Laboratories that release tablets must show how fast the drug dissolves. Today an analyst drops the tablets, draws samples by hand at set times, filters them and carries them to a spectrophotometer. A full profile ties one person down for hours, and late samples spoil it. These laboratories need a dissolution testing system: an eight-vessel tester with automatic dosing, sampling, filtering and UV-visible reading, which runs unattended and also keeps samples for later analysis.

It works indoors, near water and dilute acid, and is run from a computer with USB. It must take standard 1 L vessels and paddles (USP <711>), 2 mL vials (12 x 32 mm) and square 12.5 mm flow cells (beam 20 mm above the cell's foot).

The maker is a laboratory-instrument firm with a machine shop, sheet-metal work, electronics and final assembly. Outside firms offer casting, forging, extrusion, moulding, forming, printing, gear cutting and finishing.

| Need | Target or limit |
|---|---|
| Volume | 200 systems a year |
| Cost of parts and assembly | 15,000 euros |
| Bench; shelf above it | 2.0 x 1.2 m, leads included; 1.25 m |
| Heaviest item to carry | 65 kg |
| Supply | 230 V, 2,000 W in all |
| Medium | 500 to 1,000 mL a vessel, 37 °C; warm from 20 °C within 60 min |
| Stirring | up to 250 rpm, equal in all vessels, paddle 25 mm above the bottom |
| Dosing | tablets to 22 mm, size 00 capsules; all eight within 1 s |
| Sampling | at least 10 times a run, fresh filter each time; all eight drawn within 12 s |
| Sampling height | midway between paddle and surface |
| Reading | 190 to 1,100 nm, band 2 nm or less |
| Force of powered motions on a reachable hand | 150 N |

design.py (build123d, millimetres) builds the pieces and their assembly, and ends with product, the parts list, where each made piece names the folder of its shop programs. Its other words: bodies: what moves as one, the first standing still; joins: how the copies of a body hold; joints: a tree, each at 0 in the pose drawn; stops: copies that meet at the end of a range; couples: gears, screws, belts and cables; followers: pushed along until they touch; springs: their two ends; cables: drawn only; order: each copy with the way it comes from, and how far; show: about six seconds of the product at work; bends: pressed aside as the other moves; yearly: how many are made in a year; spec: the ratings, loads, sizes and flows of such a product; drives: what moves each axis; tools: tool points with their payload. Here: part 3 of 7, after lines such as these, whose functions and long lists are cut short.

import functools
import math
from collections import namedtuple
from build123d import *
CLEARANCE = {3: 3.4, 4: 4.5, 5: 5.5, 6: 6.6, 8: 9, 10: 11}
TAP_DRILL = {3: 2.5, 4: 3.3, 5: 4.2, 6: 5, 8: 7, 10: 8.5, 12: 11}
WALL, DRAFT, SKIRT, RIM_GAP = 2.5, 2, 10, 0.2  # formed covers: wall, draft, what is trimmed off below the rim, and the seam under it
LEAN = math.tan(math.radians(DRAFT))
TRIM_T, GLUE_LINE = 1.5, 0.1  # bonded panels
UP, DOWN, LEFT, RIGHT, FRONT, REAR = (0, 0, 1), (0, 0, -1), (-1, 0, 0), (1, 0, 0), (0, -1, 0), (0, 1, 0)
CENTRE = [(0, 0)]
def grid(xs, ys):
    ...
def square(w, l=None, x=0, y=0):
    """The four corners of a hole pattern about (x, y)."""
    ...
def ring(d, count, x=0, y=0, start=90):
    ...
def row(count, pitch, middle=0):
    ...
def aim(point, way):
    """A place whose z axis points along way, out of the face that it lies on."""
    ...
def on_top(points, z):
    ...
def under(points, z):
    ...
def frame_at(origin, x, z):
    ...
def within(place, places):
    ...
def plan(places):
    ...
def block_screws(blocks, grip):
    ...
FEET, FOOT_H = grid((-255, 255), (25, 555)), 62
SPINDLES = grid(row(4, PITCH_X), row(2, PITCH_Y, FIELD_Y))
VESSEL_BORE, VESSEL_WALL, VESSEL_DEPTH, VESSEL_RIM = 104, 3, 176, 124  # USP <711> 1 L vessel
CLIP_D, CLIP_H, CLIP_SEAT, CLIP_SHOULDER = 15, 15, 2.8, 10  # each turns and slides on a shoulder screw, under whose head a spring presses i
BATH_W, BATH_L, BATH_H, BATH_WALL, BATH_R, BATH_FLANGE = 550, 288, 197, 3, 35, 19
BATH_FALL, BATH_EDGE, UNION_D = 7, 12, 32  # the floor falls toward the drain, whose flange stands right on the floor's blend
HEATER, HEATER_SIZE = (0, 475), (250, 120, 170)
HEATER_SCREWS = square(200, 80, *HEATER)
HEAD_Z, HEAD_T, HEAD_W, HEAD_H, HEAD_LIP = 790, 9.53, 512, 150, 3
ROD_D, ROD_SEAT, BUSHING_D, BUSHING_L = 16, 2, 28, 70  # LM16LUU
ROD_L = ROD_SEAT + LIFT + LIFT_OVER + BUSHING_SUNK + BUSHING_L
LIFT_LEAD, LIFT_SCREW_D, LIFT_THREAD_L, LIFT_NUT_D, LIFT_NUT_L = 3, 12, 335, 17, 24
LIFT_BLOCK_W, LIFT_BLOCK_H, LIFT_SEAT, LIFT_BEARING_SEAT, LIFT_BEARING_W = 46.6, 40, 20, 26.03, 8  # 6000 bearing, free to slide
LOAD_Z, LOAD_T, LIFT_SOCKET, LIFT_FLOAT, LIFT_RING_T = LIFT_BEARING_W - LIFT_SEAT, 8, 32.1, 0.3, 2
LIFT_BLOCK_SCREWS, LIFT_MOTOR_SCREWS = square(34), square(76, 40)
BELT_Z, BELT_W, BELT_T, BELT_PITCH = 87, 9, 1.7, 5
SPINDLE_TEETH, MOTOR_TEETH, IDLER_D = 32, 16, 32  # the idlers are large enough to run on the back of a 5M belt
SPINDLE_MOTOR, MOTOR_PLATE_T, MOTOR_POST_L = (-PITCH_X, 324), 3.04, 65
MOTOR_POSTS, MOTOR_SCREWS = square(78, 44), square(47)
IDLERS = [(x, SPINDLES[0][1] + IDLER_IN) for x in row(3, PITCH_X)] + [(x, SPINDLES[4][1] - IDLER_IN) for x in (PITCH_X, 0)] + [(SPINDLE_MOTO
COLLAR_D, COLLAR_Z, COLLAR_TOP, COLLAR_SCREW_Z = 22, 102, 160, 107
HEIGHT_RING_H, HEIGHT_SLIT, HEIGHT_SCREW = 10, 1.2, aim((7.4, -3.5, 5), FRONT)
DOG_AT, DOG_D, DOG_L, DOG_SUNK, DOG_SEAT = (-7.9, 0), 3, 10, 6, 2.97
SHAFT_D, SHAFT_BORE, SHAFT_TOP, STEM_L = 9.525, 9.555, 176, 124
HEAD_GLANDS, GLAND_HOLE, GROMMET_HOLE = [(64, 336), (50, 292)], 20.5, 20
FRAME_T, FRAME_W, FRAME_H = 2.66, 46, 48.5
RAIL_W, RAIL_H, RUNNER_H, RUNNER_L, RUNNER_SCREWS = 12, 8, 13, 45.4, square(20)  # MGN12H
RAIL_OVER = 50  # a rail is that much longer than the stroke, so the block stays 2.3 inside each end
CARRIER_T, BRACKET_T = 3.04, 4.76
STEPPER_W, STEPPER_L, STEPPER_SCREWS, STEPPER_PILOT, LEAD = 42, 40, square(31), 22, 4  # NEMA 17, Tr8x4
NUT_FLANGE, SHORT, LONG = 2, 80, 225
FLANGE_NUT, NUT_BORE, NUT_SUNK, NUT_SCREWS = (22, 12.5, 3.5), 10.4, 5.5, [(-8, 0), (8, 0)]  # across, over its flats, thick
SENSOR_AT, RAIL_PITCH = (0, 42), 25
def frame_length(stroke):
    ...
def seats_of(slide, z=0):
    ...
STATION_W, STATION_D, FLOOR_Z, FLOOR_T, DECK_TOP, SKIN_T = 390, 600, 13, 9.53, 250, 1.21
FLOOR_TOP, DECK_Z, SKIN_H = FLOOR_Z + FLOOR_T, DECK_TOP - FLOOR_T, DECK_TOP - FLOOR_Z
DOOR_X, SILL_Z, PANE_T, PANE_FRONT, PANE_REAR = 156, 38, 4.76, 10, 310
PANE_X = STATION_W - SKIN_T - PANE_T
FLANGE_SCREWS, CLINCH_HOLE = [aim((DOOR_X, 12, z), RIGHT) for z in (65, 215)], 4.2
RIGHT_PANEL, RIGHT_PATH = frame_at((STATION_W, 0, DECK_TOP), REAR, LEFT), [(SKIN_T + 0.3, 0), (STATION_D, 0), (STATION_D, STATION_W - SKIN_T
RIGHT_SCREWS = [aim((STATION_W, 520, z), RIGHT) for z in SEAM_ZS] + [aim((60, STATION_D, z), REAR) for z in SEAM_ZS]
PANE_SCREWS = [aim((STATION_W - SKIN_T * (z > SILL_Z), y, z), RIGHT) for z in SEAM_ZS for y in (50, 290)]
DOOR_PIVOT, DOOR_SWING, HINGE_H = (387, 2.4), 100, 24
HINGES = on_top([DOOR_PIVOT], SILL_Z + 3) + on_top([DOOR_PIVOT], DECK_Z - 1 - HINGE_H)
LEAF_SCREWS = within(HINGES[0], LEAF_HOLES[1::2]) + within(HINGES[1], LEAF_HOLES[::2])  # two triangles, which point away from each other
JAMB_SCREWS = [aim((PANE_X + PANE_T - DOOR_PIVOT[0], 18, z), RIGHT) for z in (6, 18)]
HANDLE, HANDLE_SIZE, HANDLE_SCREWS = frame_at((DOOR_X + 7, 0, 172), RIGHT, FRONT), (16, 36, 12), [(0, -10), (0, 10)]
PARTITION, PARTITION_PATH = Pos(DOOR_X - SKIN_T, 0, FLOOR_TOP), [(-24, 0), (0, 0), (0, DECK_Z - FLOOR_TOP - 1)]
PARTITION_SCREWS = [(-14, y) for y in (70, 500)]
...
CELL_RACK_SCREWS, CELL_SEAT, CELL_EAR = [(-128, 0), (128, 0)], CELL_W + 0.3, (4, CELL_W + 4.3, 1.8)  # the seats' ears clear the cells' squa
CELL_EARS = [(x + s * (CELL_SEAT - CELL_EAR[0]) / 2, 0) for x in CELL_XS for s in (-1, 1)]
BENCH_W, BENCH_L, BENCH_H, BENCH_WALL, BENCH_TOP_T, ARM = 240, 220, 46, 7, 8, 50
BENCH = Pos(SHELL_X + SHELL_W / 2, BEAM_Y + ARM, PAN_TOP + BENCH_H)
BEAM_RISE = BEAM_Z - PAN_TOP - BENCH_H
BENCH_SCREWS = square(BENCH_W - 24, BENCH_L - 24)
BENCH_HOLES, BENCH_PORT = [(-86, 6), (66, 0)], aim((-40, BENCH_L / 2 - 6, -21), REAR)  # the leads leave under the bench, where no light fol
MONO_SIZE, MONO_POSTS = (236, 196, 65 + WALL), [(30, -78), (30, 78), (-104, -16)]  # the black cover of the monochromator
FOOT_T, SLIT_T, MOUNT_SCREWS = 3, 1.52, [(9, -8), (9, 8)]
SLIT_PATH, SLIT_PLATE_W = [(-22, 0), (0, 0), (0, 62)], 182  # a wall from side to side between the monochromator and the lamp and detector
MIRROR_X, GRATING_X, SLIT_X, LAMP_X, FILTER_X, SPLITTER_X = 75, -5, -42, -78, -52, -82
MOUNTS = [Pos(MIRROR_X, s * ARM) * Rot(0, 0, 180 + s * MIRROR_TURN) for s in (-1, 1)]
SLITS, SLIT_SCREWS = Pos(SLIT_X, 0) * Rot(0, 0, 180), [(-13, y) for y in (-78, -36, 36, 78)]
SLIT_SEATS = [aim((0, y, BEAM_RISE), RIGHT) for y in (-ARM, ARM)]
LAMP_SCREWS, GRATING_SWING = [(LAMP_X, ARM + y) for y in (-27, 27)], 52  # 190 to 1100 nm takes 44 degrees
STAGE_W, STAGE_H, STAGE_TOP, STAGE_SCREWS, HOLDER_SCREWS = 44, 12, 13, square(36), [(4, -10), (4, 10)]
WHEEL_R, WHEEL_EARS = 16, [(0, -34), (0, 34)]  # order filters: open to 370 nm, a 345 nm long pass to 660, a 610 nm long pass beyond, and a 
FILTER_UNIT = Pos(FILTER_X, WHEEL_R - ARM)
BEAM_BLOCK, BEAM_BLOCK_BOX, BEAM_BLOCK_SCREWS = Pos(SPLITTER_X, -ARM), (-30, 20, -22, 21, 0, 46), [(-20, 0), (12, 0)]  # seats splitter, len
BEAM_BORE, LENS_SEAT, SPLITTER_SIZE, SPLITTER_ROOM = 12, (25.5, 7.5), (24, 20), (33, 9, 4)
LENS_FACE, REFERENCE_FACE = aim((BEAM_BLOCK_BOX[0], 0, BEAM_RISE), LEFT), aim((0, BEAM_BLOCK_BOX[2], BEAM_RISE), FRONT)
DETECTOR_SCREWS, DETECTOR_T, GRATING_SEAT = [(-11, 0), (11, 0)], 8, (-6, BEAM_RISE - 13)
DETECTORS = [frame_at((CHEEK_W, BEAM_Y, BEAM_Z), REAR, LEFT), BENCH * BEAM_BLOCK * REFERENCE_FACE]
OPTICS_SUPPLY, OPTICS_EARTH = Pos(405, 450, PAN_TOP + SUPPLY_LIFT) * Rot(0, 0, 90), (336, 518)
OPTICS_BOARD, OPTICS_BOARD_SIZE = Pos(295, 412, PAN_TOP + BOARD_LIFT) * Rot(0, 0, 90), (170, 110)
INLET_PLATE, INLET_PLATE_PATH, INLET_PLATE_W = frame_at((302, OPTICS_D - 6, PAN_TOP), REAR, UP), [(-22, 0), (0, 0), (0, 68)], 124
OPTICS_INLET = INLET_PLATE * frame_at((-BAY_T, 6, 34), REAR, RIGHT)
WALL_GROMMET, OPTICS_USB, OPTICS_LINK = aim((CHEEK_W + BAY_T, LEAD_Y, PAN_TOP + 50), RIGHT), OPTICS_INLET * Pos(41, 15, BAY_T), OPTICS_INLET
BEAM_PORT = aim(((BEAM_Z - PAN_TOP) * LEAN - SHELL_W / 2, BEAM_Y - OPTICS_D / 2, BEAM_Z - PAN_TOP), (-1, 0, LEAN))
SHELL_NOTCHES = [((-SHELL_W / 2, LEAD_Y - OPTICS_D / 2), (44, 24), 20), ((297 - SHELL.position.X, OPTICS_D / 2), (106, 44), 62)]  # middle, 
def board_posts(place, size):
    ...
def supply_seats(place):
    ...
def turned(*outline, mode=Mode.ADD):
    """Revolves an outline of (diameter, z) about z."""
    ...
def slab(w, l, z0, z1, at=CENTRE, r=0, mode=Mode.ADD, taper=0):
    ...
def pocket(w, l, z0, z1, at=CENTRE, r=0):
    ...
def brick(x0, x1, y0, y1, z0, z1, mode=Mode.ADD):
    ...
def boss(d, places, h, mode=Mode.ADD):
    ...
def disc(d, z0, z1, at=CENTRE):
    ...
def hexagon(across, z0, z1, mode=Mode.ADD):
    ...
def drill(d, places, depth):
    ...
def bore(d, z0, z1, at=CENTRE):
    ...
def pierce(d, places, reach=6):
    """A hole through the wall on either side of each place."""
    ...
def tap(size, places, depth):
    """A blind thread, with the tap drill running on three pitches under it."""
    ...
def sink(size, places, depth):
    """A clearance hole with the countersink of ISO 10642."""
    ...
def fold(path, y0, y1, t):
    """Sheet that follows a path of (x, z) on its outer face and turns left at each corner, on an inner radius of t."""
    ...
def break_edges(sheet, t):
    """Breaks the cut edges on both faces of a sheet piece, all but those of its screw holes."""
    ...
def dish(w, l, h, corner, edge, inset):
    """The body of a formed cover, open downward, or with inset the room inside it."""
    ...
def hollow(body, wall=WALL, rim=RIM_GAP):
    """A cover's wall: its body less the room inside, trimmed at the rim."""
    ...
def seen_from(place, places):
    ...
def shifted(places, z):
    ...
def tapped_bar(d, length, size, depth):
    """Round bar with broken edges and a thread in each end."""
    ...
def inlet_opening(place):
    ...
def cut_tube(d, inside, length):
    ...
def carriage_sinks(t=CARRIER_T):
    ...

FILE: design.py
def make_right_panel(brushed=True):
    with BuildPart() as panel:
        fold(RIGHT_PATH, 0, SKIN_H, SKIN_T)
        brick(0, PANE_REAR, 0, DECK_TOP - SILL_Z, 0, SKIN_T, Mode.SUBTRACT)
        pierce(CLEARANCE[3], seen_from(RIGHT_PANEL, RIGHT_SCREWS + PANE_SCREWS[:2]))
        inlet_opening(RIGHT_PANEL.inverse() * STATION_INLET)
        pierce(GLAND_HOLE, seen_from(RIGHT_PANEL, STATION_GLANDS))
        pierce(GROMMET_HOLE, seen_from(RIGHT_PANEL, WASTE_PORTS))
        if brushed:
            break_edges(panel, SKIN_T)
    return panel.part


def make_partition():
    with BuildPart() as wall:
        fold(PARTITION_PATH, *PARTITION_ENDS, SKIN_T)
        pierce(CLINCH_HOLE, seen_from(PARTITION, FLANGE_SCREWS))
        brick(-30, -7, 0, 40, 0, SKIN_T, Mode.SUBTRACT)  # clears a pillar
        bore(CLEARANCE[4], 0, SKIN_T, PARTITION_SCREWS)
        pierce(GROMMET_HOLE, PARTITION_PORTS)
        pierce(DECK_HOLE_D, [LEAD_PORT])
    return wall.part


DOOR = frame_at((DOOR_X + 0.5, PANE_T, SILL_Z + 0.5), RIGHT, FRONT)
PANE = frame_at((PANE_X, PANE_FRONT, FLOOR_Z), REAR, RIGHT)


def make_door():
    with BuildPart() as door:
        brick(0, DOOR_PIVOT[0] - 4.5 - DOOR_X, 0, DECK_TOP - SILL_Z - 1.5, 0, PANE_T)
        pierce(CLEARANCE[3], seen_from(DOOR, LEAF_SCREWS + within(HANDLE, on_top(HANDLE_SCREWS, 0))))
    return door.part


def make_side_pane():
    with BuildPart() as pane:
        brick(0, PANE_REAR + 10 - PANE_FRONT, 0, SKIN_H - 0.5, 0, PANE_T)
        pierce(CLEARANCE[3], seen_from(PANE, PANE_SCREWS + [h * s for h in HINGES for s in JAMB_SCREWS]), 8)
    return pane.part


def make_door_handle():
    w, l, h = HANDLE_SIZE
    with BuildPart() as handle:
        with BuildSketch(Plane.XZ):
            Polygon((-w / 2 + 3, 0), (w / 2, 0), (w / 2 - 3, h), (-w / 2, h), align=None)
        extrude(amount=l / 2, both=True)
        tap(3, under(HANDLE_SCREWS, 0), 8)
    return handle.part


@functools.cache
def hood_profile(inset):
    """The hood as seen from the side, drawn out past both of its sides and below its rim."""
    deep = 80
    with BuildPart() as body:
        with BuildSketch(Plane.YZ.offset(-20)) as side:
            Polygon((-deep * LEAN, -deep), (STATION_D + deep * LEAN, -deep), *HOOD_LINE[::-1], align=None)
            fillet(side.vertices().filter_by_position(Axis.Y, 0, HOOD_LINE[-1][1]), 14)
            if inset:
                offset(amount=-inset)
        extrude(amount=STATION_W + 40, dir=RIGHT)
    return body.part


@functools.cache
def hood_body(inset):
    high = HOOD_LINE[-1][1] + 5
    with BuildPart() as body:
        add(hood_profile(inset))
        with BuildSketch(Plane.XZ.offset(10)):
            Polygon((inset - SKIRT * LEAN, -SKIRT), (STATION_W - inset + SKIRT * LEAN, -SKIRT), (STATION_W - inset - high * LEAN, high), (inset + high * LEAN, high), align=None)
        extrude(amount=STATION_D + 20, dir=REAR, mode=Mode.INTERSECT)
        sides = body.faces().sort_by(Axis.X)
        fillet([e for f in (sides[0], sides[-1]) for e in f.edges() if e.center().Z > 1 - SKIRT], 10 - inset)
        for rise in (0, DIMPLE_DEPTH + inset + 0.5):
            grow = 2 * (rise * DIMPLE_SLOPE + inset * (math.hypot(1, DIMPLE_SLOPE) - DIMPLE_SLOPE))
            with BuildSketch(Plane.XY.offset(HOOD_LINE[1][1] - DIMPLE_DEPTH - inset + rise)):
                with Locations(DIMPLE_AT):
                    SlotOverall(DIMPLE_FLOOR[0] + grow, DIMPLE_FLOOR[1] + grow)
        loft(mode=Mode.SUBTRACT)
    return body.part


def magazine_opening(play, z0, z1, at=(0, 0), mode=Mode.SUBTRACT):
    """The filter plate's outline, with a scallop for each post."""
    w, l = 2 * MAGAZINE_POSTS[3][0], 2 * MAGAZINE_POSTS[3][1]
    with BuildSketch(Plane.XY.offset(z0)) as outline:
        with Locations(at):
            Rectangle(w + 2 * play, l + 2 * play)
            with Locations(*MAGAZINE_POSTS):
                Circle(MAGAZINE_POST_D / 2 + 0.6 - play, mode=Mode.SUBTRACT)
    extrude(outline.sketch, z1 - z0, mode=mode)


def make_hood():
    roof = HOOD_LINE[-1][1]
    with BuildPart() as hood:
        hollow(hood_body)
        pocket(*ROOF_OPENING[:2], roof - WALL - 1, roof + 1, plan([MAGAZINE]), r=ROOF_OPENING[2])
        for at, run, cutter, (low, high) in (CHUTE_SLOT, HATCH_SLOT):
            with BuildSketch(Plane.XY.offset(low)):
                with Locations(at):
                    SlotCenterToCenter(run, cutter, rotation=90)
            extrude(amount=high - low, mode=Mode.SUBTRACT)
        pierce(INSERT_SEAT, within(BIN, on_top(BIN_SCREWS, 0)) + within(HATCH, on_top(HATCH_SCREWS, 0)))
        pocket(*SCREEN_ACCESS, HOOD_LINE[0][1], roof, [SCREEN_ACCESS_AT], r=6.35)
        pierce(12, [USB_PORT])
        pierce(8, [ROOF_LATCH])
    return hood.part


@functools.cache
def pod_body(inset):
    """The raised panel round the screen, in the screen's own frame. It wraps over both creases of the hood's slope."""
    (y0, z0), (y1, z1) = HOOD_LINE[:2]
    back, rise = POD_RISE * math.sin(math.radians(SLOPE)), POD_RISE * math.cos(math.radians(SLOPE))
    deep = 100
    grow = deep * LEAN - inset
    with BuildPart() as ridge:
        with BuildSketch(Plane.YZ) as side:
            Polygon((y0 - back, -deep), (y1 + deep, -deep), (y1 + deep, z1 + POD_RISE), (y1 - back + (POD_RISE - rise) / math.tan(math.radians(SLOPE)), z1 + POD_RISE), (y0 - back, z0 + rise), align=None)
            fillet(side.vertices(), 12)
            if inset:
                offset(amount=-inset)
        extrude(amount=STATION_W, dir=RIGHT)
    with BuildPart() as body:
        slab(POD_W + 2 * grow, POD_L + 2 * grow, -deep, 5, [(0, POD_MIDDLE)], r=12 + grow, taper=DRAFT)
        add(POD_FACE.inverse() * ridge.part, mode=Mode.INTERSECT)
        upper = [e for f in body.faces() if f.normal_at().Z > 0.3 for e in f.edges()]
        fillet([e for e in upper if upper.count(e) == 1], 5 - inset)
    return body.part


def make_screen_pod():
    with BuildPart() as pod:
        add(pod_body(0))
        add(pod_body(WALL), mode=Mode.SUBTRACT)
        add(POD_FACE.inverse() * hood_profile(0), mode=Mode.SUBTRACT)
        pocket(*POD_WINDOW, -2 * WALL, 0)
    return pod.part


def flat_panel(size, r=4, t=TRIM_T):
    with BuildPart() as panel:
        slab(*size, 0, t, r=r)
    return panel.part


def make_side_hatch():
    with BuildPart() as hatch:
        add(flat_panel(HATCH_SIZE))
        bore(CLEARANCE[4], 0, TRIM_T, HATCH_SCREWS)
    return hatch.part


def make_hood_keeper():
    lean = math.radians(RISER)
    front = lambda z: HOOD_LINE[2][0] + (KEEPER.position.Z + z - DECK_TOP - HOOD_LINE[2][1]) / math.tan(lean) + KEEPER_GAP / math.sin(lean)
    with BuildPart() as keeper:
        with BuildSketch(Plane.XZ):
            Polygon((front(0), 0), (KEEPER_REAR, 0), (KEEPER_REAR, 16), (front(KEEPER_H), KEEPER_H), align=None)
        extrude(amount=KEEPER_W / 2, both=True)
        tap(6, seen_from(KEEPER, [HOOD * ROOF_LATCH * Pos(0, 0, -KEEPER_GAP)]), 11)
        tap(4, under(KEEPER_SCREWS, 0), 10.5)
    return keeper.part


def make_tray_carrier():
    front, rear = LONG / 2, TROUGH_REAR - 7
    with BuildPart() as carrier:
        slab(front - rear, TRAY_W - 30, 0, TRAY_CARRIER_T, [((front + rear) / 2, 0)], r=8)
        pocket(60, 100, 0, TRAY_CARRIER_T, [(-60, 0), (60, 0)], r=8)
        carriage_sinks(TRAY_CARRIER_T)
        sink(4, under(TROUGH_SCREWS, 0), TRAY_CARRIER_T)
        bore(4, 0, TRAY_CARRIER_T, TRAY_PEGS)
        bore(SPOUT_HOLE, 0, TRAY_CARRIER_T, plan([TROUGH_DRAIN]))
    return carrier.part


def make_vial_tray():
    with BuildPart() as tray:
        slab(TRAY_L, TRAY_W, 0, TRAY_T, [(TRAY_MIDDLE, 0)], r=6)
        bore(VIAL_D + 0.3, TRAY_T - WELL_DEPTH, TRAY_T, WELLS)
        bore(PEG_D + 0.4, 0, TRAY_T, TRAY_PEGS)
    return tray.part


def make_rinse_trough():
    with BuildPart() as trough:
        slab(TROUGH_FRONT - TROUGH_REAR, TRAY_W, 0, TROUGH_H, [((TROUGH_FRONT + TROUGH_REAR) / 2, 0)], r=3)
        pocket(*TROUGH_ROOM, TROUGH_FLOOR, TROUGH_H, [(-LONG / 2, 0)], r=6)
        drill(12, [TROUGH_DRAIN], TROUGH_FLOOR)
        tap(4, under(TROUGH_SCREWS, 0), 13)
    return trough.part


def make_gutter():
    w, l, h = GUTTER_SIZE
    with BuildPart() as gutter:
        slab(w, l, 0, h, r=3)
        pocket(*GUTTER_ROOM, GUTTER_FLOOR, h, r=8)
        drill(12, [GUTTER_DRAIN], 7)
        drill(TAP_DRILL[12], [GUTTER_DRAIN], 14)
        tap(4, under(GUTTER_SCREWS, 0), 12)
    return gutter.part


def make_needle_hanger():
    with BuildPart() as hanger:
        fold(NEEDLE_HANGER_PATH, -32, 32, BRACKET_T)
        pierce(4, seen_from(NEEDLE_HANGER, seats_of(NEEDLE_SLIDE) + within(STRIPPER, STRIPPER_SCREWS)), 8)
        pierce(CLEARANCE[4], NEEDLE_HANGER_SCREWS)
    return hanger.part


def make_vial_stripper():
    with BuildPart() as stripper:
        fold(STRIPPER_PATH, -4 * NEEDLE_PITCH, 4 * NEEDLE_PITCH, STRIPPER_T)
        bore(6, 0, STRIPPER_T, [(-STRIPPER_REACH, y) for y in row(8, NEEDLE_PITCH)])
        pierce(CLEARANCE[4], STRIPPER_SCREWS)
    return stripper.part


def make_needle_bar():
    with BuildPart() as bar:
        fold(NEEDLE_BAR_PATH, -4 * NEEDLE_PITCH, 4 * NEEDLE_PITCH, CARRIER_T)
        pocket(40, 80, 0, CARRIER_T, [(-3, -58), (-3, 58)])
        carriage_sinks()
        pierce(5, NEEDLES)
    return bar.part


def make_pump_yoke():
    with BuildPart() as yoke:
        fold(YOKE_PATH, VALVE_MOTOR.position.Y - 19, PISTON_YS[-1] + 10, CARRIER_T)
        carriage_sinks()
        drill(CLEARANCE[6], PISTONS, CARRIER_T)
        sink(4, within(STUB_BAR, under(STUB_BAR_SCREWS, -CARRIER_T)), CARRIER_T)
        bore(5, 0, CARRIER_T, [VALVE_SENSOR])
        drill(12.3, [VALVE_MOTOR], CARRIER_T)
        sink(3, within(VALVE_MOTOR, under(VALVE_SCREWS, -CARRIER_T)), CARRIER_T)
    return yoke.part


def make_stub_bar():  # carries the bushes of the pistons' steel stubs
    with BuildPart() as bar:
        slab(2 * PISTON_YS[-1] + 22, 34, 0, STUB_BAR_T, [(0, -3)], r=3)
        bore(STUB_BUSH[0], 0, STUB_BAR_T, [(y, 0) for y in PISTON_YS])
        bore(4, 0, STUB_BAR_T, STUB_BAR_SCREWS)
    return bar.part


def make_drive_stub():  # turns in a bush of the yoke, between its gear and its universal joint
    tip = STUB_SHOULDER + JOINT_SOCKET
    with BuildPart() as stub:
        turned((0, STUB_TAIL), (STUB_D - 0.6, STUB_TAIL), (STUB_D, STUB_TAIL + 0.3), (STUB_D, tip - 0.3), (STUB_D - 0.6, tip), (0, tip))
        shaft_flat(STUB_D, STUB_TAIL, STUB_TAIL + STUB_FLATS[0], 1)
        shaft_flat(STUB_D, tip, tip - STUB_FLATS[1], 1)
    return stub.part


@functools.cache
def drip_body(inset):
    return dish(*DRIP_SIZE, 12, 5, inset)


def make_drip_tray():
    with BuildPart() as tray:
        hollow(drip_body, DRIP_WALL)
        pierce(12.5, seen_from(DRIP_TRAY, on_top([DRIP_DRAIN], DECK_TOP)))
    return tray.part


def keyed_spigot(places, play, length, mode=Mode.ADD):
    with BuildSketch(*[Plane(p) for p in places]) as outline:
        Circle((SPIGOT_D + play) / 2)
        Rectangle(SPIGOT_FLATS + play, 2 * SPIGOT_D, mode=Mode.INTERSECT)
    extrude(outline.sketch, -length, mode=mode)


def make_barrel_bracket():
    with BuildPart() as bracket:
        fold(BARREL_PATH, -BARREL_BRACKET_W / 2, BARREL_BRACKET_W / 2, BRACKET_T)
        bore(CLEARANCE[4], 0, BRACKET_T, BARREL_FEET)
        keyed_spigot(BARRELS, SPIGOT_PLAY, BRACKET_T, Mode.SUBTRACT)
    return bracket.part

def spur_gear(teeth):
    pitch = GEAR_MODULE * teeth / 2
    base, root, tip = pitch * math.cos(math.radians(20)), pitch - 1.25 * GEAR_MODULE, pitch + GEAR_MODULE
    involute = lambda r: math.tan(a := math.acos(min(base / r, 1))) - a
    half = lambda r: (math.pi * GEAR_MODULE / 2 - GEAR_BACKLASH) / (2 * pitch) + involute(pitch) - involute(r)
    point = lambda r, k, side: (r * math.cos(a := 2 * math.pi * k / teeth + side * half(r)), r * math.sin(a))
    with BuildPart() as gear:
        with BuildSketch():
            with BuildLine():
                for k in range(teeth):
                    ThreePointArc(point(root, k, -1), point(pitch, k, -1), point(tip, k, -1))
                    Line(point(tip, k, -1), point(tip, k, 1))
                    ThreePointArc(point(tip, k, 1), point(pitch, k, 1), point(root, k, 1))
                    Line(point(root, k, 1), point(root, k + 1, -1))
            make_face()
        extrude(amount=GEAR_W)
        disc(GEAR_HUB[0], GEAR_W, GEAR_W + GEAR_HUB[1])
        bore(6, 0, GEAR_W + GEAR_HUB[1])
        drill(3, [aim((0, -GEAR_HUB[0] / 2, GEAR_SCREW_Z), FRONT)], GEAR_HUB[0] / 2)
    return gear.part


def make_piston_gear():
    return spur_gear(PISTON_TEETH)


def make_valve_gear():
    return spur_gear(VALVE_TEETH)


def make_filter_table():
    with BuildPart() as table:
        brick(TABLE_POSTS[0][0] - 10, CHANGER_ENDS[1], -CHANGER_W / 2, CHANGER_W / 2, 0, TABLE_T)
        fillet(table.edges().filter_by(Axis.Z), 6)
        bore(CLEARANCE[5], 0, TABLE_T, TABLE_POSTS)
        bore(5, 0, TABLE_T, MAGAZINE_LEGS)
        bore(4, 0, TABLE_T, plan(seen_from(MAGAZINE, seats_of(FILTER_SLIDE))))
        bore(STEPPER_PILOT + 0.3, 0, TABLE_T, [(CLAMP_X, 0)])
        sink(3, on_top([(CLAMP_X + x, y) for x, y in STEPPER_SCREWS], TABLE_T), TABLE_T)
        bore(12.5, 0, TABLE_T, [PAN_DRAIN])
    return table.part


def make_clamp_pan():  # its standpipe keeps the drips out of the actuator; the drain fitting holds it down
    w, l, h = PAN_SIZE
    with BuildPart() as pan:
        slab(w, l, 0, h, [(PAN_X, 0)], r=5 + PAN_WALL)
        pocket(w - 2 * PAN_WALL, l - 2 * PAN_WALL, PAN_WALL, h, [(PAN_X, 0)], r=5)
        disc(PAN_PIPE[0], 0, h, [(CLAMP_X, 0)])
        bore(PAN_PIPE[1], 0, h, [(CLAMP_X, 0)])
        bore(12.5, 0, PAN_WALL, [PAN_DRAIN])
        bore(DRAIN_FLANGE[0] + 0.5, PAN_WALL - DRAIN_FLANGE[1], PAN_WALL, [PAN_DRAIN])
    return pan.part


def make_filter_pusher():  # its back carries the stack while it is forward
    with BuildPart() as pusher:
        slab(SHORT, 44, 0, CARRIER_T, [(PUSHER_REACH - SHORT / 2, 0)], r=3)
        carriage_sinks()
    return pusher.part


def filter_rail(side):
    ledge = sorted((side * TRACK_W / 2, side * (TRACK_W / 2 + LEDGE_W)))
    with BuildPart() as track:
        brick(CHANGER_ENDS[0], TRACK_END, *sorted((side * TRACK_W / 2, side * CHANGER_W / 2)), 0, TRACK_T)
        brick(CHANGER_ENDS[0], TRACK_END, *ledge, LEDGE_T, TRACK_T, Mode.SUBTRACT)
        bore(CLEARANCE[5], 0, TRACK_T, MAGAZINE_LEGS)
    return track.part


def make_front_filter_rail():
    return filter_rail(-1)


def make_rear_filter_rail():
    return filter_rail(1)


def seal_seats(places):
    mouth, depth = O_RING_SEAT
    drill(mouth, places, depth)
    with Locations(*shifted(places, -depth)):
        Cone(mouth / 2 + DOVETAIL, mouth / 2, DOVETAIL, align=(Align.CENTER, Align.CENTER, Align.MIN), mode=Mode.SUBTRACT)


def make_magazine_plate():
    with BuildPart() as plate:
        brick(*CHANGER_ENDS, -CHANGER_W / 2, CHANGER_W / 2, 0, TABLE_T)
        fillet(plate.edges().filter_by(Axis.Z), 6)
        magazine_opening(FILTER_PLAY, 0, TABLE_T)
        sink(4, under(plan(seen_from(MAGAZINE, within(KEEPER, on_top(KEEPER_SCREWS, 0)))), 0), TABLE_T)
        bore(CLEARANCE[5], 0, TABLE_T, MAGAZINE_LEGS)
        sink(6, under(MAGAZINE_POSTS, 0), TABLE_T)
        bore(3, 0, TABLE_T, CLAMP_PORTS)
        seal_seats(under(CLAMP_PORTS, 0))
        bore(REGISTER_SEAT, 0, TABLE_T, [(CLAMP_X + x, y) for x, y in REGISTER_HOLES])
    return plate.part


def make_magazine_post():
    length = MAGAZINE_TOP - MAGAZINE_Z - TABLE_T
    with BuildPart() as post:
        turned((0, 0), (MAGAZINE_POST_D - 1, 0), (MAGAZINE_POST_D, 0.5), (MAGAZINE_POST_D, length - 1.5), (MAGAZINE_POST_D - 3, length), (0, length))
        tap(6, under(CENTRE, 0), 16)
    return post.part


def make_port_bar():  # the rails keep it from turning
    with BuildPart() as bar:
        slab(44, TRACK_W - 0.6, 0, TABLE_T, r=4)
        bore(3, 0, TABLE_T, FILTER_PORTS)
        seal_seats(under(FILTER_PORTS, 0))
        bore(4, 0, TABLE_T)
    return bar.part


# ---------------------------------------------------------------- spectrophotometer
def make_optics_pan():
    sunk = plan(block_screws(within(SHELL, SHELL_BLOCKS), 0))
    with BuildPart() as pan:
        slab(OPTICS_W - 10, OPTICS_D, 0, PAN_T, [(OPTICS_W / 2 + 5, OPTICS_D / 2)], r=24)
        bore(CLEARANCE[4], 0, PAN_T, sunk)
        bore(CLEARANCE[5], 0, PAN_T, plan(within(BENCH, on_top(BENCH_SCREWS, 0)) + within(CANOPY, on_top(CANOPY_POSTS, 0))) + BAY_POSTS)
        bore(CLEARANCE[3], 0, PAN_T, plan(supply_seats(OPTICS_SUPPLY)))
        bore(3, 0, PAN_T, plan(board_posts(OPTICS_BOARD, OPTICS_BOARD_SIZE)))
        bore(4, 0, PAN_T, OPTICS_FEET + [OPTICS_EARTH] + plan(seats_of(CELL_SLIDE) + BAY_SEATS))
        pocket(70, 5, 0, PAN_T, [(SHELL.position.X, y) for y in row(4, 12, 55)], r=2.4)  # vents
        pocket(6, 70, 0, PAN_T, grid((BAY_X - 48, BAY_X + 52), (70, 230)), r=2.9)  # drains of the wet bay
    return pan.part


BAY_SEATS = within(BAY_WALL, on_top(BAY_WALL_SCREWS, BAY_T)) + [p * s for p in (BAY_FRONT, BAY_LID, INLET_PLATE) for s in on_top(BAY_SCREWS, BAY_T)]


@functools.cache
def shell_body(inset):
    flank = math.radians(SEAM_FLANK)
    deep = SHELL_SEAM + inset / math.cos(flank)
    seam = Plane(shell_front(SHELL_SEAM_X, -2 * SKIRT) * Rot(-90, 0, 0))
    with BuildPart() as body:
        add(dish(SHELL_W, OPTICS_D, SHELL_H, 26, 17, inset))
        with BuildSketch(seam):
            Polygon((0, deep), *[(s * (deep + 1) / math.tan(flank), -1) for s in (-1, 1)], align=None)
        extrude(amount=SHELL_H + 2 * SKIRT, dir=seam.z_dir, mode=Mode.SUBTRACT)
    return body.part


def make_optics_shell():
    with BuildPart() as shell:
        hollow(shell_body)
        pierce(20, [BEAM_PORT])
        for at, size, high in SHELL_NOTCHES:
            pocket(*size, 0, high, [at])
        pierce(16, [BUTTON])
    return shell.part


@functools.cache
def cheek_body(inset):
    return dish(OPTICS_D, SHELL_H, CHEEK_W, 18, 13, inset)


def make_cheek():
    with BuildPart() as cheek:
        hollow(cheek_body)
    return cheek.part


def make_cheek_panel():
    return flat_panel(CHEEK_PANEL_SIZE, r=22)


def make_front_trim():
    with BuildPart() as trim:
        with BuildSketch() as outline:
            Rectangle(*TRIM_SIZE)
            fillet(outline.vertices().group_by(Axis.X)[-1].sort_by(Axis.Y)[0], TRIM_SIZE[1] - 3)
        extrude(amount=TRIM_T)
    return trim.part


def make_bay_wall():
    with BuildPart() as wall:
        fold(BAY_WALL_PATH, 26 - OPTICS_D / 2, OPTICS_D / 2 - 26, BAY_T)
        bore(CLEARANCE[4], 0, BAY_T, BAY_WALL_SCREWS)
        pierce(CLEARANCE[4], seen_from(BAY_WALL, block_screws(within(CHEEK, CHEEK_BLOCKS), 0)))
        pierce(BEAM_BORE, seen_from(BAY_WALL, DETECTORS[:1]))  # beam
        pierce(GROMMET_HOLE, seen_from(BAY_WALL, [WALL_GROMMET]))
        pierce(CLEARANCE[3], seen_from(BAY_WALL, within(DETECTORS[0], on_top(DETECTOR_SCREWS, 0))))
    return wall.part


def make_bay_front():
    with BuildPart() as front:
        fold(BAY_FRONT_PATH, -76, 74, BAY_T)
        bore(CLEARANCE[4], 0, BAY_T, BAY_SCREWS)
        brick(-3, 1, -24, 24, 30, 135, Mode.SUBTRACT)
        brick(-21, -15, -FRAME_W / 2 - 1, FRAME_W / 2 + 1, 0, BAY_T, Mode.SUBTRACT)  # clears the cell changer's frame
        pierce(CLEARANCE[4], seen_from(BAY_FRONT, block_screws(within(NOSE, NOSE_BLOCKS), 0)))
    return front.part


def make_bay_lid():
    with BuildPart() as lid:
        fold(BAY_LID_PATH, -76, 76, BAY_T)
        bore(CLEARANCE[4], 0, BAY_T, BAY_SCREWS)
        bore(9, BAY_T, SHELL_H, BAY_SCREWS)  # for the driver
        pierce(CLEARANCE[5], seen_from(BAY_LID, on_top(BAY_POSTS, PAN_TOP + BAY_POST_L)))
    return lid.part


def make_bay_post():
    return tapped_bar(CANOPY_POST_D, BAY_POST_L, 5, 13)


def make_inlet_plate():
    with BuildPart() as plate:
        fold(INLET_PLATE_PATH, -INLET_PLATE_W / 2, INLET_PLATE_W / 2, BAY_T)
        bore(CLEARANCE[4], 0, BAY_T, BAY_SCREWS)
        inlet_opening(INLET_PLATE.inverse() * OPTICS_INLET)
        pierce(12, seen_from(INLET_PLATE, [OPTICS_USB, OPTICS_LINK]))
    return plate.part


@functools.cache
def nose_body(inset):
    with BuildPart() as body:
        for z in (-SKIRT, NOSE_L - inset):
            drop = NOSE_DROP * z / NOSE_L
            with BuildSketch(Plane.XY.offset(z)):
                with Locations((0, z * LEAN / 4 - drop / 2)):
                    RectangleRounded(NOSE_W - 2 * (z * LEAN + inset), NOSE_H - z * LEAN / 2 - drop - 2 * inset, 18 - inset)
        loft(ruled=True)
        fillet(body.edges().group_by(Axis.Z)[-1], 14 - inset)
    return body.part


def make_changer_cover():
    with BuildPart() as seam:
        slab(2 * NOSE_W, NOSE_SEAM[0], 0, NOSE_L, [(0, NOSE_SEAM_Y)])
        add(nose_body(NOSE_SEAM[1]), mode=Mode.SUBTRACT)
    with BuildPart() as cover:
        hollow(nose_body, NOSE_WALL, 0)
        add(seam.part, mode=Mode.SUBTRACT)
    return cover.part


@functools.cache
def canopy_body(inset):
    return dish(*CANOPY_SIZE, 28, 22, inset)


def make_canopy():
    with BuildPart() as canopy:
        hollow(canopy_body)
        pocket(*CANOPY_SLOT, 0, CANOPY_SIZE[2], r=12)
        bore(CLEARANCE[5], 0, CANOPY_SIZE[2], CANOPY_POSTS)
    return canopy.part


def make_canopy_post():
    return tapped_bar(CANOPY_POST_D, CANOPY_POST_L, 5, 11)


def make_cell_carrier():
    with BuildPart() as carrier:
        slab(CELL_RACK[0], CELL_RACK[1] + 8, 0, CARRIER_T, r=4)
        carriage_sinks()
        sink(3, under(CELL_RACK_SCREWS, 0), CARRIER_T)
    return carrier.part


def make_cell_rack():
    with BuildPart() as rack:
        slab(*CELL_RACK[:2], 0, CELL_RACK[2], r=2)
        pocket(CELL_SEAT, CELL_SEAT, CELL_FLOOR, CELL_RACK[2], [(x, 0) for x in CELL_XS])
        pocket(*CELL_EAR[:2], CELL_FLOOR, CELL_RACK[2], CELL_EARS, r=CELL_EAR[2])
        bore(3, 0, CELL_RACK[2], CELL_RACK_SCREWS)
        drill(3, CELL_PLUNGERS, CELL_RACK[1] / 2)
    return rack.part


def bench_casting(stock=0):
    """The optical bench; with stock on its top, edge and rim, as it leaves the sand."""
    w, l = BENCH_W - 6, BENCH_L - 6
    with BuildPart() as casting:
        with BuildSketch(Plane.XY.offset(stock)):
            RectangleRounded(BENCH_W + 2 * stock, BENCH_L + 2 * stock, 14 + stock)
        extrude(amount=BENCH_TOP_T + stock, dir=DOWN, taper=DRAFT if stock else 0)
        with BuildSketch(Plane.XY.offset(-BENCH_TOP_T)):
            RectangleRounded(w, l, 11)
        extrude(amount=BENCH_H - BENCH_TOP_T + stock, dir=DOWN, taper=DRAFT)
        for z in (-BENCH_TOP_T, -BENCH_H - stock):
            grow = -2 * (z + BENCH_TOP_T) * LEAN
            with BuildSketch(Plane.XY.offset(z)) as room:
                Rectangle(w - 2 * BENCH_WALL + grow, l - 2 * BENCH_WALL + grow)
                with Locations(*square(w, l)):
                    Rectangle(34 - grow, 34 - grow, mode=Mode.SUBTRACT)
                fillet(room.vertices(), 4)
        loft(ruled=True, mode=Mode.SUBTRACT)
        ledge, ceiling = casting.faces().filter_by(Axis.Z).filter_by_position(Axis.Z, -BENCH_TOP_T - 0.1, 0.1 - BENCH_TOP_T).sort_by(SortBy.AREA)
        fillet([*ledge.inner_wires()[0].edges(), *ceiling.edges()], 2)
    return casting.part


def make_optical_bench():
    with BuildPart() as bench:
        add(bench_casting())
        tap(5, under(BENCH_SCREWS, -BENCH_H), 11)
        bore(5, -BENCH_TOP_T, 0, MONO_POSTS)
        bore(4, -BENCH_TOP_T, 0, plan(BENCH_SEATS))
        bore(3, -BENCH_TOP_T, 0, [(GRATING_X + x, y) for x, y in STAGE_SCREWS])
        bore(CLEARANCE[4], -BENCH_TOP_T, 0, plan(within(BEAM_BLOCK, on_top(BEAM_BLOCK_SCREWS, 0))))
        bore(16, -BENCH_TOP_T, 0, BENCH_HOLES)
        pierce(20, [BENCH_PORT])
    return bench.part


BENCH_SEATS = [m * s for m in MOUNTS for s in on_top(MOUNT_SCREWS, FOOT_T)] + within(SLITS, on_top(SLIT_SCREWS, SLIT_T)) + on_top(LAMP_SCREWS, FOOT_T) + within(FILTER_UNIT, on_top(WHEEL_EARS, FOOT_T))


@functools.cache
def mono_body(inset):
    return dish(*MONO_SIZE, 12, 8, inset)


def make_monochromator_cover():
    with BuildPart() as cover:
        hollow(mono_body)
        bore(CLEARANCE[5], MONO_SIZE[2] - WALL, MONO_SIZE[2], MONO_POSTS)
        pierce(18, [aim((BEAM_RISE * LEAN - MONO_SIZE[0] / 2, -ARM, BEAM_RISE), (-1, 0, LEAN))])
    return cover.part


def make_beam_block():
    with BuildPart() as block:
        brick(*BEAM_BLOCK_BOX)
        with BuildSketch(Plane.XY.offset(BEAM_RISE - SPLITTER_SIZE[1] / 2)):
            with Locations(Rot(0, 0, 45) * Pos(0, SPLITTER_ROOM[1] / 2)):
                RectangleRounded(*SPLITTER_ROOM)
        extrude(amount=BEAM_BLOCK_BOX[5], mode=Mode.SUBTRACT)
        drill(BEAM_BORE, [LENS_FACE], BEAM_BLOCK_BOX[1] - BEAM_BLOCK_BOX[0])
        drill(LENS_SEAT[0], [LENS_FACE], LENS_SEAT[1])
        drill(BEAM_BORE, [REFERENCE_FACE], -BEAM_BLOCK_BOX[2])
        tap(3, within(REFERENCE_FACE, on_top(DETECTOR_SCREWS, 0)), 5.5)
        tap(4, under(BEAM_BLOCK_SCREWS, 0), 9)
    return block.part


def make_slit_plate():
    with BuildPart() as plate:
        fold(SLIT_PATH, -SLIT_PLATE_W / 2, SLIT_PLATE_W / 2, SLIT_T)
        brick(-30, -12, -STAGE_W / 2 - 4, STAGE_W / 2 + 4, 0, SLIT_T, Mode.SUBTRACT)
        bore(CLEARANCE[4], 0, SLIT_T, SLIT_SCREWS)
        pierce(5, SLIT_SEATS)
    return plate.part


def make_grating_holder():  # the grating's face lies in the axis
    with BuildPart() as holder:
        brick(-16, 9, -15, 15, STAGE_TOP, BEAM_RISE + 14)
        brick(GRATING_SEAT[0], 9, -15, 15, GRATING_SEAT[1], BEAM_RISE + 14, Mode.SUBTRACT)
        sink(3, on_top(HOLDER_SCREWS, GRATING_SEAT[1]), GRATING_SEAT[1] - STAGE_TOP)
    return holder.part


# ---------------------------------------------------------------- bought parts, to their catalogue sizes
KEY = {"ISO4762": {3: 2.5, 4: 3, 5: 4, 6: 5}, "ISO7380": {3: 2, 4: 2.5, 5: 3, 6: 4, 10: 6}, "ISO10642": {3: 2, 4: 2.5, 5: 3, 6: 4}, "ISO4026": {3: 1.5, 4: 2}}
CAP_HEAD, BUTTON_HEAD = {3: 5.5, 4: 7, 5: 8.5, 6: 10}, {3: 5.7, 4: 7.6, 5: 9.5, 6: 10.5, 10: 17.5}


@functools.cache
def screw(standard, d, length):
    cap, button = CAP_HEAD.get(d), BUTTON_HEAD.get(d)
    head = {"ISO4762": lambda: [(d, 0), (cap, 0), (cap, 0.9 * d), (0.9 * cap, d)],
            "ISO7380": lambda: [(d, 0), (button, 0), (button, 0.08 * d), (0.8 * button, 0.35 * d), (0.45 * button, 0.55 * d)],
            "ISO10642": lambda: [(d, -0.62 * d), (2.24 * d, 0)], "ISO4026": lambda: [(d, 0)]}[standard]()
    top = head[-1][1]
    with BuildPart() as part:
        turned((0, -length), (d, -length), *head, (0, top))
        hexagon(KEY[standard][d], top - 0.4 * d, top, Mode.SUBTRACT)
    return part.part


def shoulder_screw():
    with BuildPart() as part:
        turned((0, -8), (4, -8), (4, 0), (5, 0), (5, CLIP_SHOULDER), (9, CLIP_SHOULDER), (9, CLIP_SHOULDER + 3.6), (8.2, CLIP_SHOULDER + 4), (0, CLIP_SHOULDER + 4))
        hexagon(2.5, CLIP_SHOULDER + 2, CLIP_SHOULDER + 4, Mode.SUBTRACT)
    return part.part


def o_ring(inside, cord):
    with BuildPart() as seal:
        Torus((inside + cord) / 2, cord / 2)
    return seal.part


def thin_nut(d, across, h):
    with BuildPart() as nut:
        hexagon(across, 0, h)
        bore(d, 0, h)
    return nut.part


def circlip(groove, band, lug, t):
    """Band and lugs count from the groove's floor: outward on a shaft, negative in a bore."""
    with BuildPart() as clip:
        add(cut_tube(*sorted((groove, groove + 2 * band), reverse=True), t))
        disc(abs(lug) - 0.2, 0, t, ring(groove + lug + math.copysign(0.2, lug), 1, start=18) + ring(groove + lug + math.copysign(0.2, lug), 1, start=-18))
        brick(0, groove, -0.5, 0.5, 0, t, Mode.SUBTRACT)
    return clip.part


def pin(d, length):
    with BuildPart() as dowel:
        turned((0, 0), (0.8 * d, 0), (d, 0.1 * d), (d, length - 0.1 * d), (0.8 * d, length), (0, length))
    return dowel.part


def locating_peg():
    with BuildPart() as peg:
        turned((0, -PEG_STUD), (4, -PEG_STUD), (4, 0), (PEG_D, 0), (PEG_D, 4), (1.5, PEG_L), (0, PEG_L))
        hexagon(2, -PEG_STUD, 2.5 - PEG_STUD, Mode.SUBTRACT)
    return peg.part


def height_ring():
    with BuildPart() as collar:
        turned((SHAFT_D, 0), (COLLAR_D - 1, 0), (COLLAR_D, 0.5), (COLLAR_D, HEIGHT_RING_H - 1), (COLLAR_D - 2, HEIGHT_RING_H), (SHAFT_D, HEIGHT_RING_H))
        pocket(COLLAR_D, HEIGHT_SLIT, 0, HEIGHT_RING_H, [(COLLAR_D / 2, 0)])
        boss(CAP_HEAD[3] + 0.3, [HEIGHT_SCREW], COLLAR_D, Mode.SUBTRACT)
        drill(CLEARANCE[3], [HEIGHT_SCREW], -HEIGHT_SCREW.position.Y)
        drill(3, [HEIGHT_SCREW], COLLAR_D)
        bore(DOG_D + 0.15, 0, HEIGHT_RING_H, [DOG_AT])
    return collar.part


@functools.cache
def spacer(d, length):
    with BuildPart() as post:
        hexagon({3: 5.5, 5: 8}[d], 0, length)
        disc(d, -SPACER_STUD[d], 0)
        bore(d, length - SPACER_BORE[d], length)
    return post.part


SPACER_STUD, SPACER_BORE = {3: 6, 5: 6}, {3: 6, 5: 13}


def levelling_foot():
    with BuildPart() as foot:
        turned((0, 4), (42, 4), (42, 7), (38, 10), (18, 15), (16, 22), (10, 22), (10, FOOT_H), (0, FOOT_H))
    return foot.part


def foot_pad():
    with BuildPart() as pad:
        turned((0, 0), (42, 0), (43, 4), (0, 4))
    return pad.part


def foot_cap():
    with BuildPart() as cap:
        turned((9.92, -13), (13, -13), (13, 1), (10, 3.5), (0, 3.5), (0, 0), (9.92, 0))
    return cap.part


def rubber_foot(d, h):
    with BuildPart() as foot:
        turned((9, 0), (d - 3, 0), (d, h), (4.5, h), (4.5, FOOT_SEAT), (9, FOOT_SEAT))
    return foot.part


FOOT_SEAT = 6.5


def vessel():
    r, straight = VESSEL_BORE / 2, VESSEL_DEPTH - VESSEL_BORE / 2
    with BuildPart() as glass:
        with BuildSketch(Plane.XZ):
            with BuildLine():
                Polyline((r, -straight), (r, 0), (VESSEL_RIM / 2, 0), (VESSEL_RIM / 2, -VESSEL_WALL), (r + VESSEL_WALL, -VESSEL_WALL), (r + VESSEL_WALL, -straight))
                CenterArc((0, -straight), r + VESSEL_WALL, 0, -90)
                Line((0, -VESSEL_DEPTH - VESSEL_WALL), (0, -VESSEL_DEPTH))
                CenterArc((0, -straight), r, -90, 90)
            make_face()
        revolve(axis=Axis.Z)
    return glass.part


GASKET_T, GASKET_GAP, ELBOW_Z, BARB_D, BARB_L, HOSE_D = 2, 1.6, 48, 13, 16, 17  # the gaskets are squeezed by a fifth


def bulkhead_union():
    inner = -BATH_WALL - GASKET_GAP
    with BuildPart() as union:
        turned((13, inner - 4), (UNION_D, inner - 4), (UNION_D, inner), (20.9, inner), (20.9, 14), (13, 14))
    return union.part


def dip_tube():  # clear, in the drain's union: the tap hangs lower than the floor, so the bath siphons down to 3 mm at its deep end
    straight, bend, drop = 9, 12, 22.5
    with BuildPart() as tube:
        with BuildLine(Plane.YZ) as path:
            FilletPolyline((0, 2), (0, -straight - bend), (-drop, -straight - bend), radius=bend)
        with BuildSketch(Plane.XY.offset(2)) as wall:
            Circle(BARB_D / 2)
            Circle(BARB_D / 2 - 1.5, mode=Mode.SUBTRACT)
        sweep(wall.sketch, path.line)
    return tube.part


def hose_elbow():
    with BuildPart() as elbow:
        hexagon(32, 0, 14)
        disc(22, 14, ELBOW_Z + 12)
        boss(22, [aim((0, 0, ELBOW_Z), RIGHT)], 20)
        boss(BARB_D, [aim((0, 0, ELBOW_Z), RIGHT)], 22 + BARB_L)
        bore(20.9, 0, 14)
        bore(10, 0, ELBOW_Z + 5)
        boss(9, [aim((0, 0, ELBOW_Z), RIGHT)], 22 + BARB_L, Mode.SUBTRACT)
    return elbow.part


DRAIN_HOSE_L = 64


def drain_tap():
    with BuildPart() as tap_body:
        turned((9, -BARB_L), (BARB_D, -BARB_L), (BARB_D, 0), (22, 0), (22, 30), (30, 34), (30, 50), (18, 50), (18, 38), (0, 38), (0, 36), (9, 36))
    return tap_body.part


HEATER_PORTS = [aim((s * HEATER_SIZE[0] / 2, -40, 60), (s, 0, 0)) for s in (1, -1)]


def heater_unit():
    w, l, h = HEATER_SIZE
    with BuildPart() as heater:
        slab(w, l, 0, h, r=8)
        fillet(heater.edges().group_by(Axis.Z)[-1], 5)
        boss(BARB_D, HEATER_PORTS, BARB_L + 2)
        pocket(4, 60, h - 1.5, h, [(x, 0) for x in row(14, 12)])
        bore(4, 0, 10, [(x - HEATER[0], y - HEATER[1]) for x, y in HEATER_SCREWS])
    return heater.part


def bath_probe():
    with BuildPart() as probe:
        turned((0, -110), (5, -110), (5, -10), (8, -10), (8, 0), (11, 0), (11, 7), (0, 7))
    return probe.part


def sensor(d, length):
    with BuildPart() as barrel:
        turned((0, 0), (d, 0), (d, length - 4), (d - 1.5, length), (0, length))
    return barrel.part


def magnet(d, h):
    with BuildPart() as button:
        disc(d, 0, h)
    return button.part


def guide_rod():
    with BuildPart() as rod:
        turned((0, 0), (ROD_D - 1, 0), (ROD_D - 0.02, 0.5), (ROD_D - 0.02, ROD_L - 0.5), (ROD_D - 1, ROD_L), (0, ROD_L))
        drill(6, on_top(CENTRE, ROD_L) + under(CENTRE, 0), 16)
    return rod.part


def lift_screw():
    with BuildPart() as spindle:
        turned((0, -LIFT_SEAT - LIFT_THREAD_L), (LIFT_SCREW_D, -LIFT_SEAT - LIFT_THREAD_L), (LIFT_SCREW_D, -LIFT_SEAT), (10.01, -LIFT_SEAT), (10.01, LOAD_Z),
               (9.6, LOAD_Z), (9.6, LOAD_Z + 1.1), (10, LOAD_Z + 1.1), (10, 42), (0, 42))
        brick(4, 6, -5, 5, HEAD_T, 42, Mode.SUBTRACT)
    return spindle.part


def lift_nut():
    with BuildPart() as nut:
        turned((LIFT_SCREW_D + 0.1, -LIFT_NUT_L), (LIFT_NUT_D - 2, -LIFT_NUT_L), (LIFT_NUT_D - 0.06, 2 - LIFT_NUT_L), (LIFT_NUT_D - 0.06, 0), (28.4, 0), (28.4, 4), (LIFT_SCREW_D + 0.1, 4))
        drill(4.2, [aim((0, LIFT_NUT_D / 2, -LIFT_NUT_L / 2), REAR)], LIFT_NUT_DIMPLE)
    return nut.part


LIFT_NUT_DIMPLE = 1.5  # the set screw stands in it, and holds the nut both ways


def load_washer():
    with BuildPart() as washer:
        turned((22.5, 0), (26, 0), (26, LOAD_T), (18.5, LOAD_T), (18.5, 1.5), (22.5, 1.5))
    return washer.part


def lift_motor():
    with BuildPart() as motor:
        slab(90, 52, 0, 4, r=5)
        slab(56, 52, 4, 38, r=8)
        boss(46, [aim((0, 26, 25), REAR)], 88)
        boss(34, [aim((0, 114, 25), REAR)], 14)
        bore(18.2, 0, 38)
        bore(38, 10, 28)
        bore(CLEARANCE[5], 0, 4, LIFT_MOTOR_SCREWS)
    return motor.part


def lift_wheel():
    with BuildPart() as wheel:
        turned((0, 1), (18, 1), (18, 10.1), (36, 10.1), (36, 27.9), (18, 27.9), (18, 37), (0, 37))
        with BuildSketch():
            Circle(5.01)
            with Locations((6.01, 0)):
                Rectangle(4, 12, mode=Mode.SUBTRACT)
        extrude(amount=38, mode=Mode.SUBTRACT)
    return wheel.part


def pulley_d(teeth):
    return teeth * BELT_PITCH / math.pi - 1.14  # HTD 5M


def pulley(teeth, shaft_d, hub_d, hub_z):
    d, low, high = pulley_d(teeth), BELT_Z - 0.5, BELT_Z + BELT_W + 0.5
    with BuildPart() as wheel:
        with BuildSketch(Plane.XY.offset(low)):
            Circle(d / 2)
            with PolarLocations(d / 2 - 0.5, teeth):
                Circle(1.55, mode=Mode.SUBTRACT)
        extrude(amount=high - low)
        boss(d + 5, on_top(CENTRE, low - 1) + on_top(CENTRE, high), 1)
        disc(hub_d, hub_z - 4, hub_z + 4)
        bore(shaft_d, low - 10, high + 10)
        drill(4, [aim((0, -hub_d / 2, hub_z), FRONT)], hub_d / 2)
    return wheel.part


SPINDLE_HUB, MOTOR_HUB = (28, BELT_Z - 5.5), (20, BELT_Z + BELT_W + 5.5)  # diameter, height of the set screw


def belt():
    """Its back, without the teeth: round each pulley, and the other way round each idler."""
    big, small, idler = pulley_d(SPINDLE_TEETH) / 2, pulley_d(MOTOR_TEETH) / 2, -IDLER_D / 2 - BELT_T
    s, i = [(Vector(p), big) for p in SPINDLES], [(Vector(p), idler) for p in IDLERS]
    wheels = [s[0], i[0], s[1], i[1], s[2], i[2], s[3], s[7], i[3], s[6], i[4], s[5], i[5], (Vector(SPINDLE_MOTOR), small), i[6], s[4]]
    pairs = list(zip(wheels, wheels[1:] + wheels[:1]))
    normals = [(b - a).normalized().rotate(Axis.Z, -math.degrees(math.acos((ra - rb) / (b - a).length))) for (a, ra), (b, rb) in pairs]
    with BuildPart() as band:
        with BuildSketch():
            for out, mode in ((BELT_T, Mode.ADD), (0, Mode.SUBTRACT)):
                with BuildLine():
                    for ((a, ra), (b, rb)), n, after in zip(pairs, normals, normals[1:] + normals[:1]):
                        run = Line(a + n * (ra + out), b + n * (rb + out))
                        TangentArc(run @ 1, b + after * (rb + out), tangent=run % 1)
                make_face(mode=mode)
        extrude(amount=BELT_W, dir=UP)
    return band.part


IDLER_H = 14

def idler_hub():
    with BuildPart() as hub:
        turned((5.1, 0), (13, 0), (13, 1.2), (11, 1.2), (11, IDLER_H - 1.2), (13, IDLER_H - 1.2), (13, IDLER_H), (5.1, IDLER_H))
    return hub.part


def idler_roller():
    with BuildPart() as roller:
        turned((11.1, 1.5), (IDLER_D, 1.5), (IDLER_D, IDLER_H - 1.5), (11.1, IDLER_H - 1.5))
    return roller.part


def spindle_motor():
    with BuildPart() as motor:
        slab(60, 60, -24, 0, r=4)
        disc(57, -62, -24)
        disc(25, 0, 2)
        bore(8.1, -10, 2)
        bore(30.2, -56, -10)
        bore(4, -8, 0, MOTOR_SCREWS)
    return motor.part


def shaft_flat(d, z0, z1, side):
    pocket(d, 2 * FLAT, *sorted((z0, z1)), [(0, side * d / 2)])


def rotor(d, z0, z1, shaft_d, end, flat=0):
    """A motor's turning part: its rotor from z0 to z1, and its shaft from there to end. flat: the side, along y, of a flat for a set screw."""
    with BuildPart() as part:
        disc(d, z0, z1)
        disc(shaft_d, *sorted((z0 if end < z0 else z1, end)))
        if flat:
            shaft_flat(shaft_d, end, end - math.copysign(10, end), flat)
    return part.part


def stepper_body():
    slab(STEPPER_W, STEPPER_W, -STEPPER_L, 0, r=4)
    disc(STEPPER_PILOT, 0, 2)
    bore(3, -4.5, 0, STEPPER_SCREWS)


def stepper():
    with BuildPart() as motor:
        stepper_body()
        bore(8.1, -6, 2)
        bore(24.2, -32, -6)
        brick(-STEPPER_W / 2 - 5, -STEPPER_W / 2, -8, 8, -STEPPER_L, 9 - STEPPER_L)
    return motor.part


def lead_screw(length):
    return rotor(24, -31.9, -6.1, 8, length)


def lead_nut():
    with BuildPart() as nut:
        hexagon(14, -NUT_FLANGE, 0)
        disc(12, 0, 14)
        bore(8.1, -NUT_FLANGE, 14)
    return nut.part


def flange_nut():
    across, flats, t = FLANGE_NUT
    with BuildPart() as nut:
        disc(across, -t, 0)
        slab(across, flats, -t, 0, mode=Mode.INTERSECT)
        disc(10.2, 0, 11)
        bore(8.1, -t, 11)
        bore(CLEARANCE[3], -t, 0, NUT_SCREWS)
    return nut.part


def splash_cap():
    with BuildPart() as cap:
        turned((6.1, 0), (6.1, 4), (9, 4), (26, 0), (26, -1), (24, -1), (24, 0))
    return cap.part


def clamp_actuator():
    with BuildPart() as motor:
        stepper_body()
        disc(15, 2, 27)
        bore(6.45, 12, 27)
        bore(10.2, 12, 21)
    return motor.part


CLAMP_REACH = PORT_BAR_Z - TABLE_TOP + TABLE_T


def clamp_plunger():
    with BuildPart() as plunger:
        turned((0, 12 + CLAMP_OPEN), (10, 12 + CLAMP_OPEN), (10, 15 + CLAMP_OPEN), (6.35, 15 + CLAMP_OPEN), (6.35, CLAMP_REACH), (4, CLAMP_REACH), (4, CLAMP_REACH + 5), (0, CLAMP_REACH + 5))
    return plunger.part


def rail(stroke):
    holes = row(5 if stroke == SHORT else 11, RAIL_PITCH, frame_length(stroke) / 2)
    with BuildPart() as bar:
        slab(stroke + RAIL_OVER, RAIL_W, 0, RAIL_H, [(frame_length(stroke) / 2, 0)])
        pocket(frame_length(stroke), 2, 4.5, 6.5, [(frame_length(stroke) / 2, s * RAIL_W / 2) for s in (-1, 1)])
        bore(4, 0, 6.5, [(x, 0) for x in holes])
    return bar.part


def runner():
    with BuildPart() as block:
        slab(RUNNER_L, 27, 3, RUNNER_H)
        pocket(RUNNER_L, RAIL_W + 0.1, 3, RAIL_H + 0.05)
        slab(RUNNER_L, 1, 4.55, 6.45, [(0, s * (RAIL_W / 2 - 0.4)) for s in (-1, 1)])
        bore(3, RUNNER_H - 3.6, RUNNER_H, RUNNER_SCREWS)
    return block.part
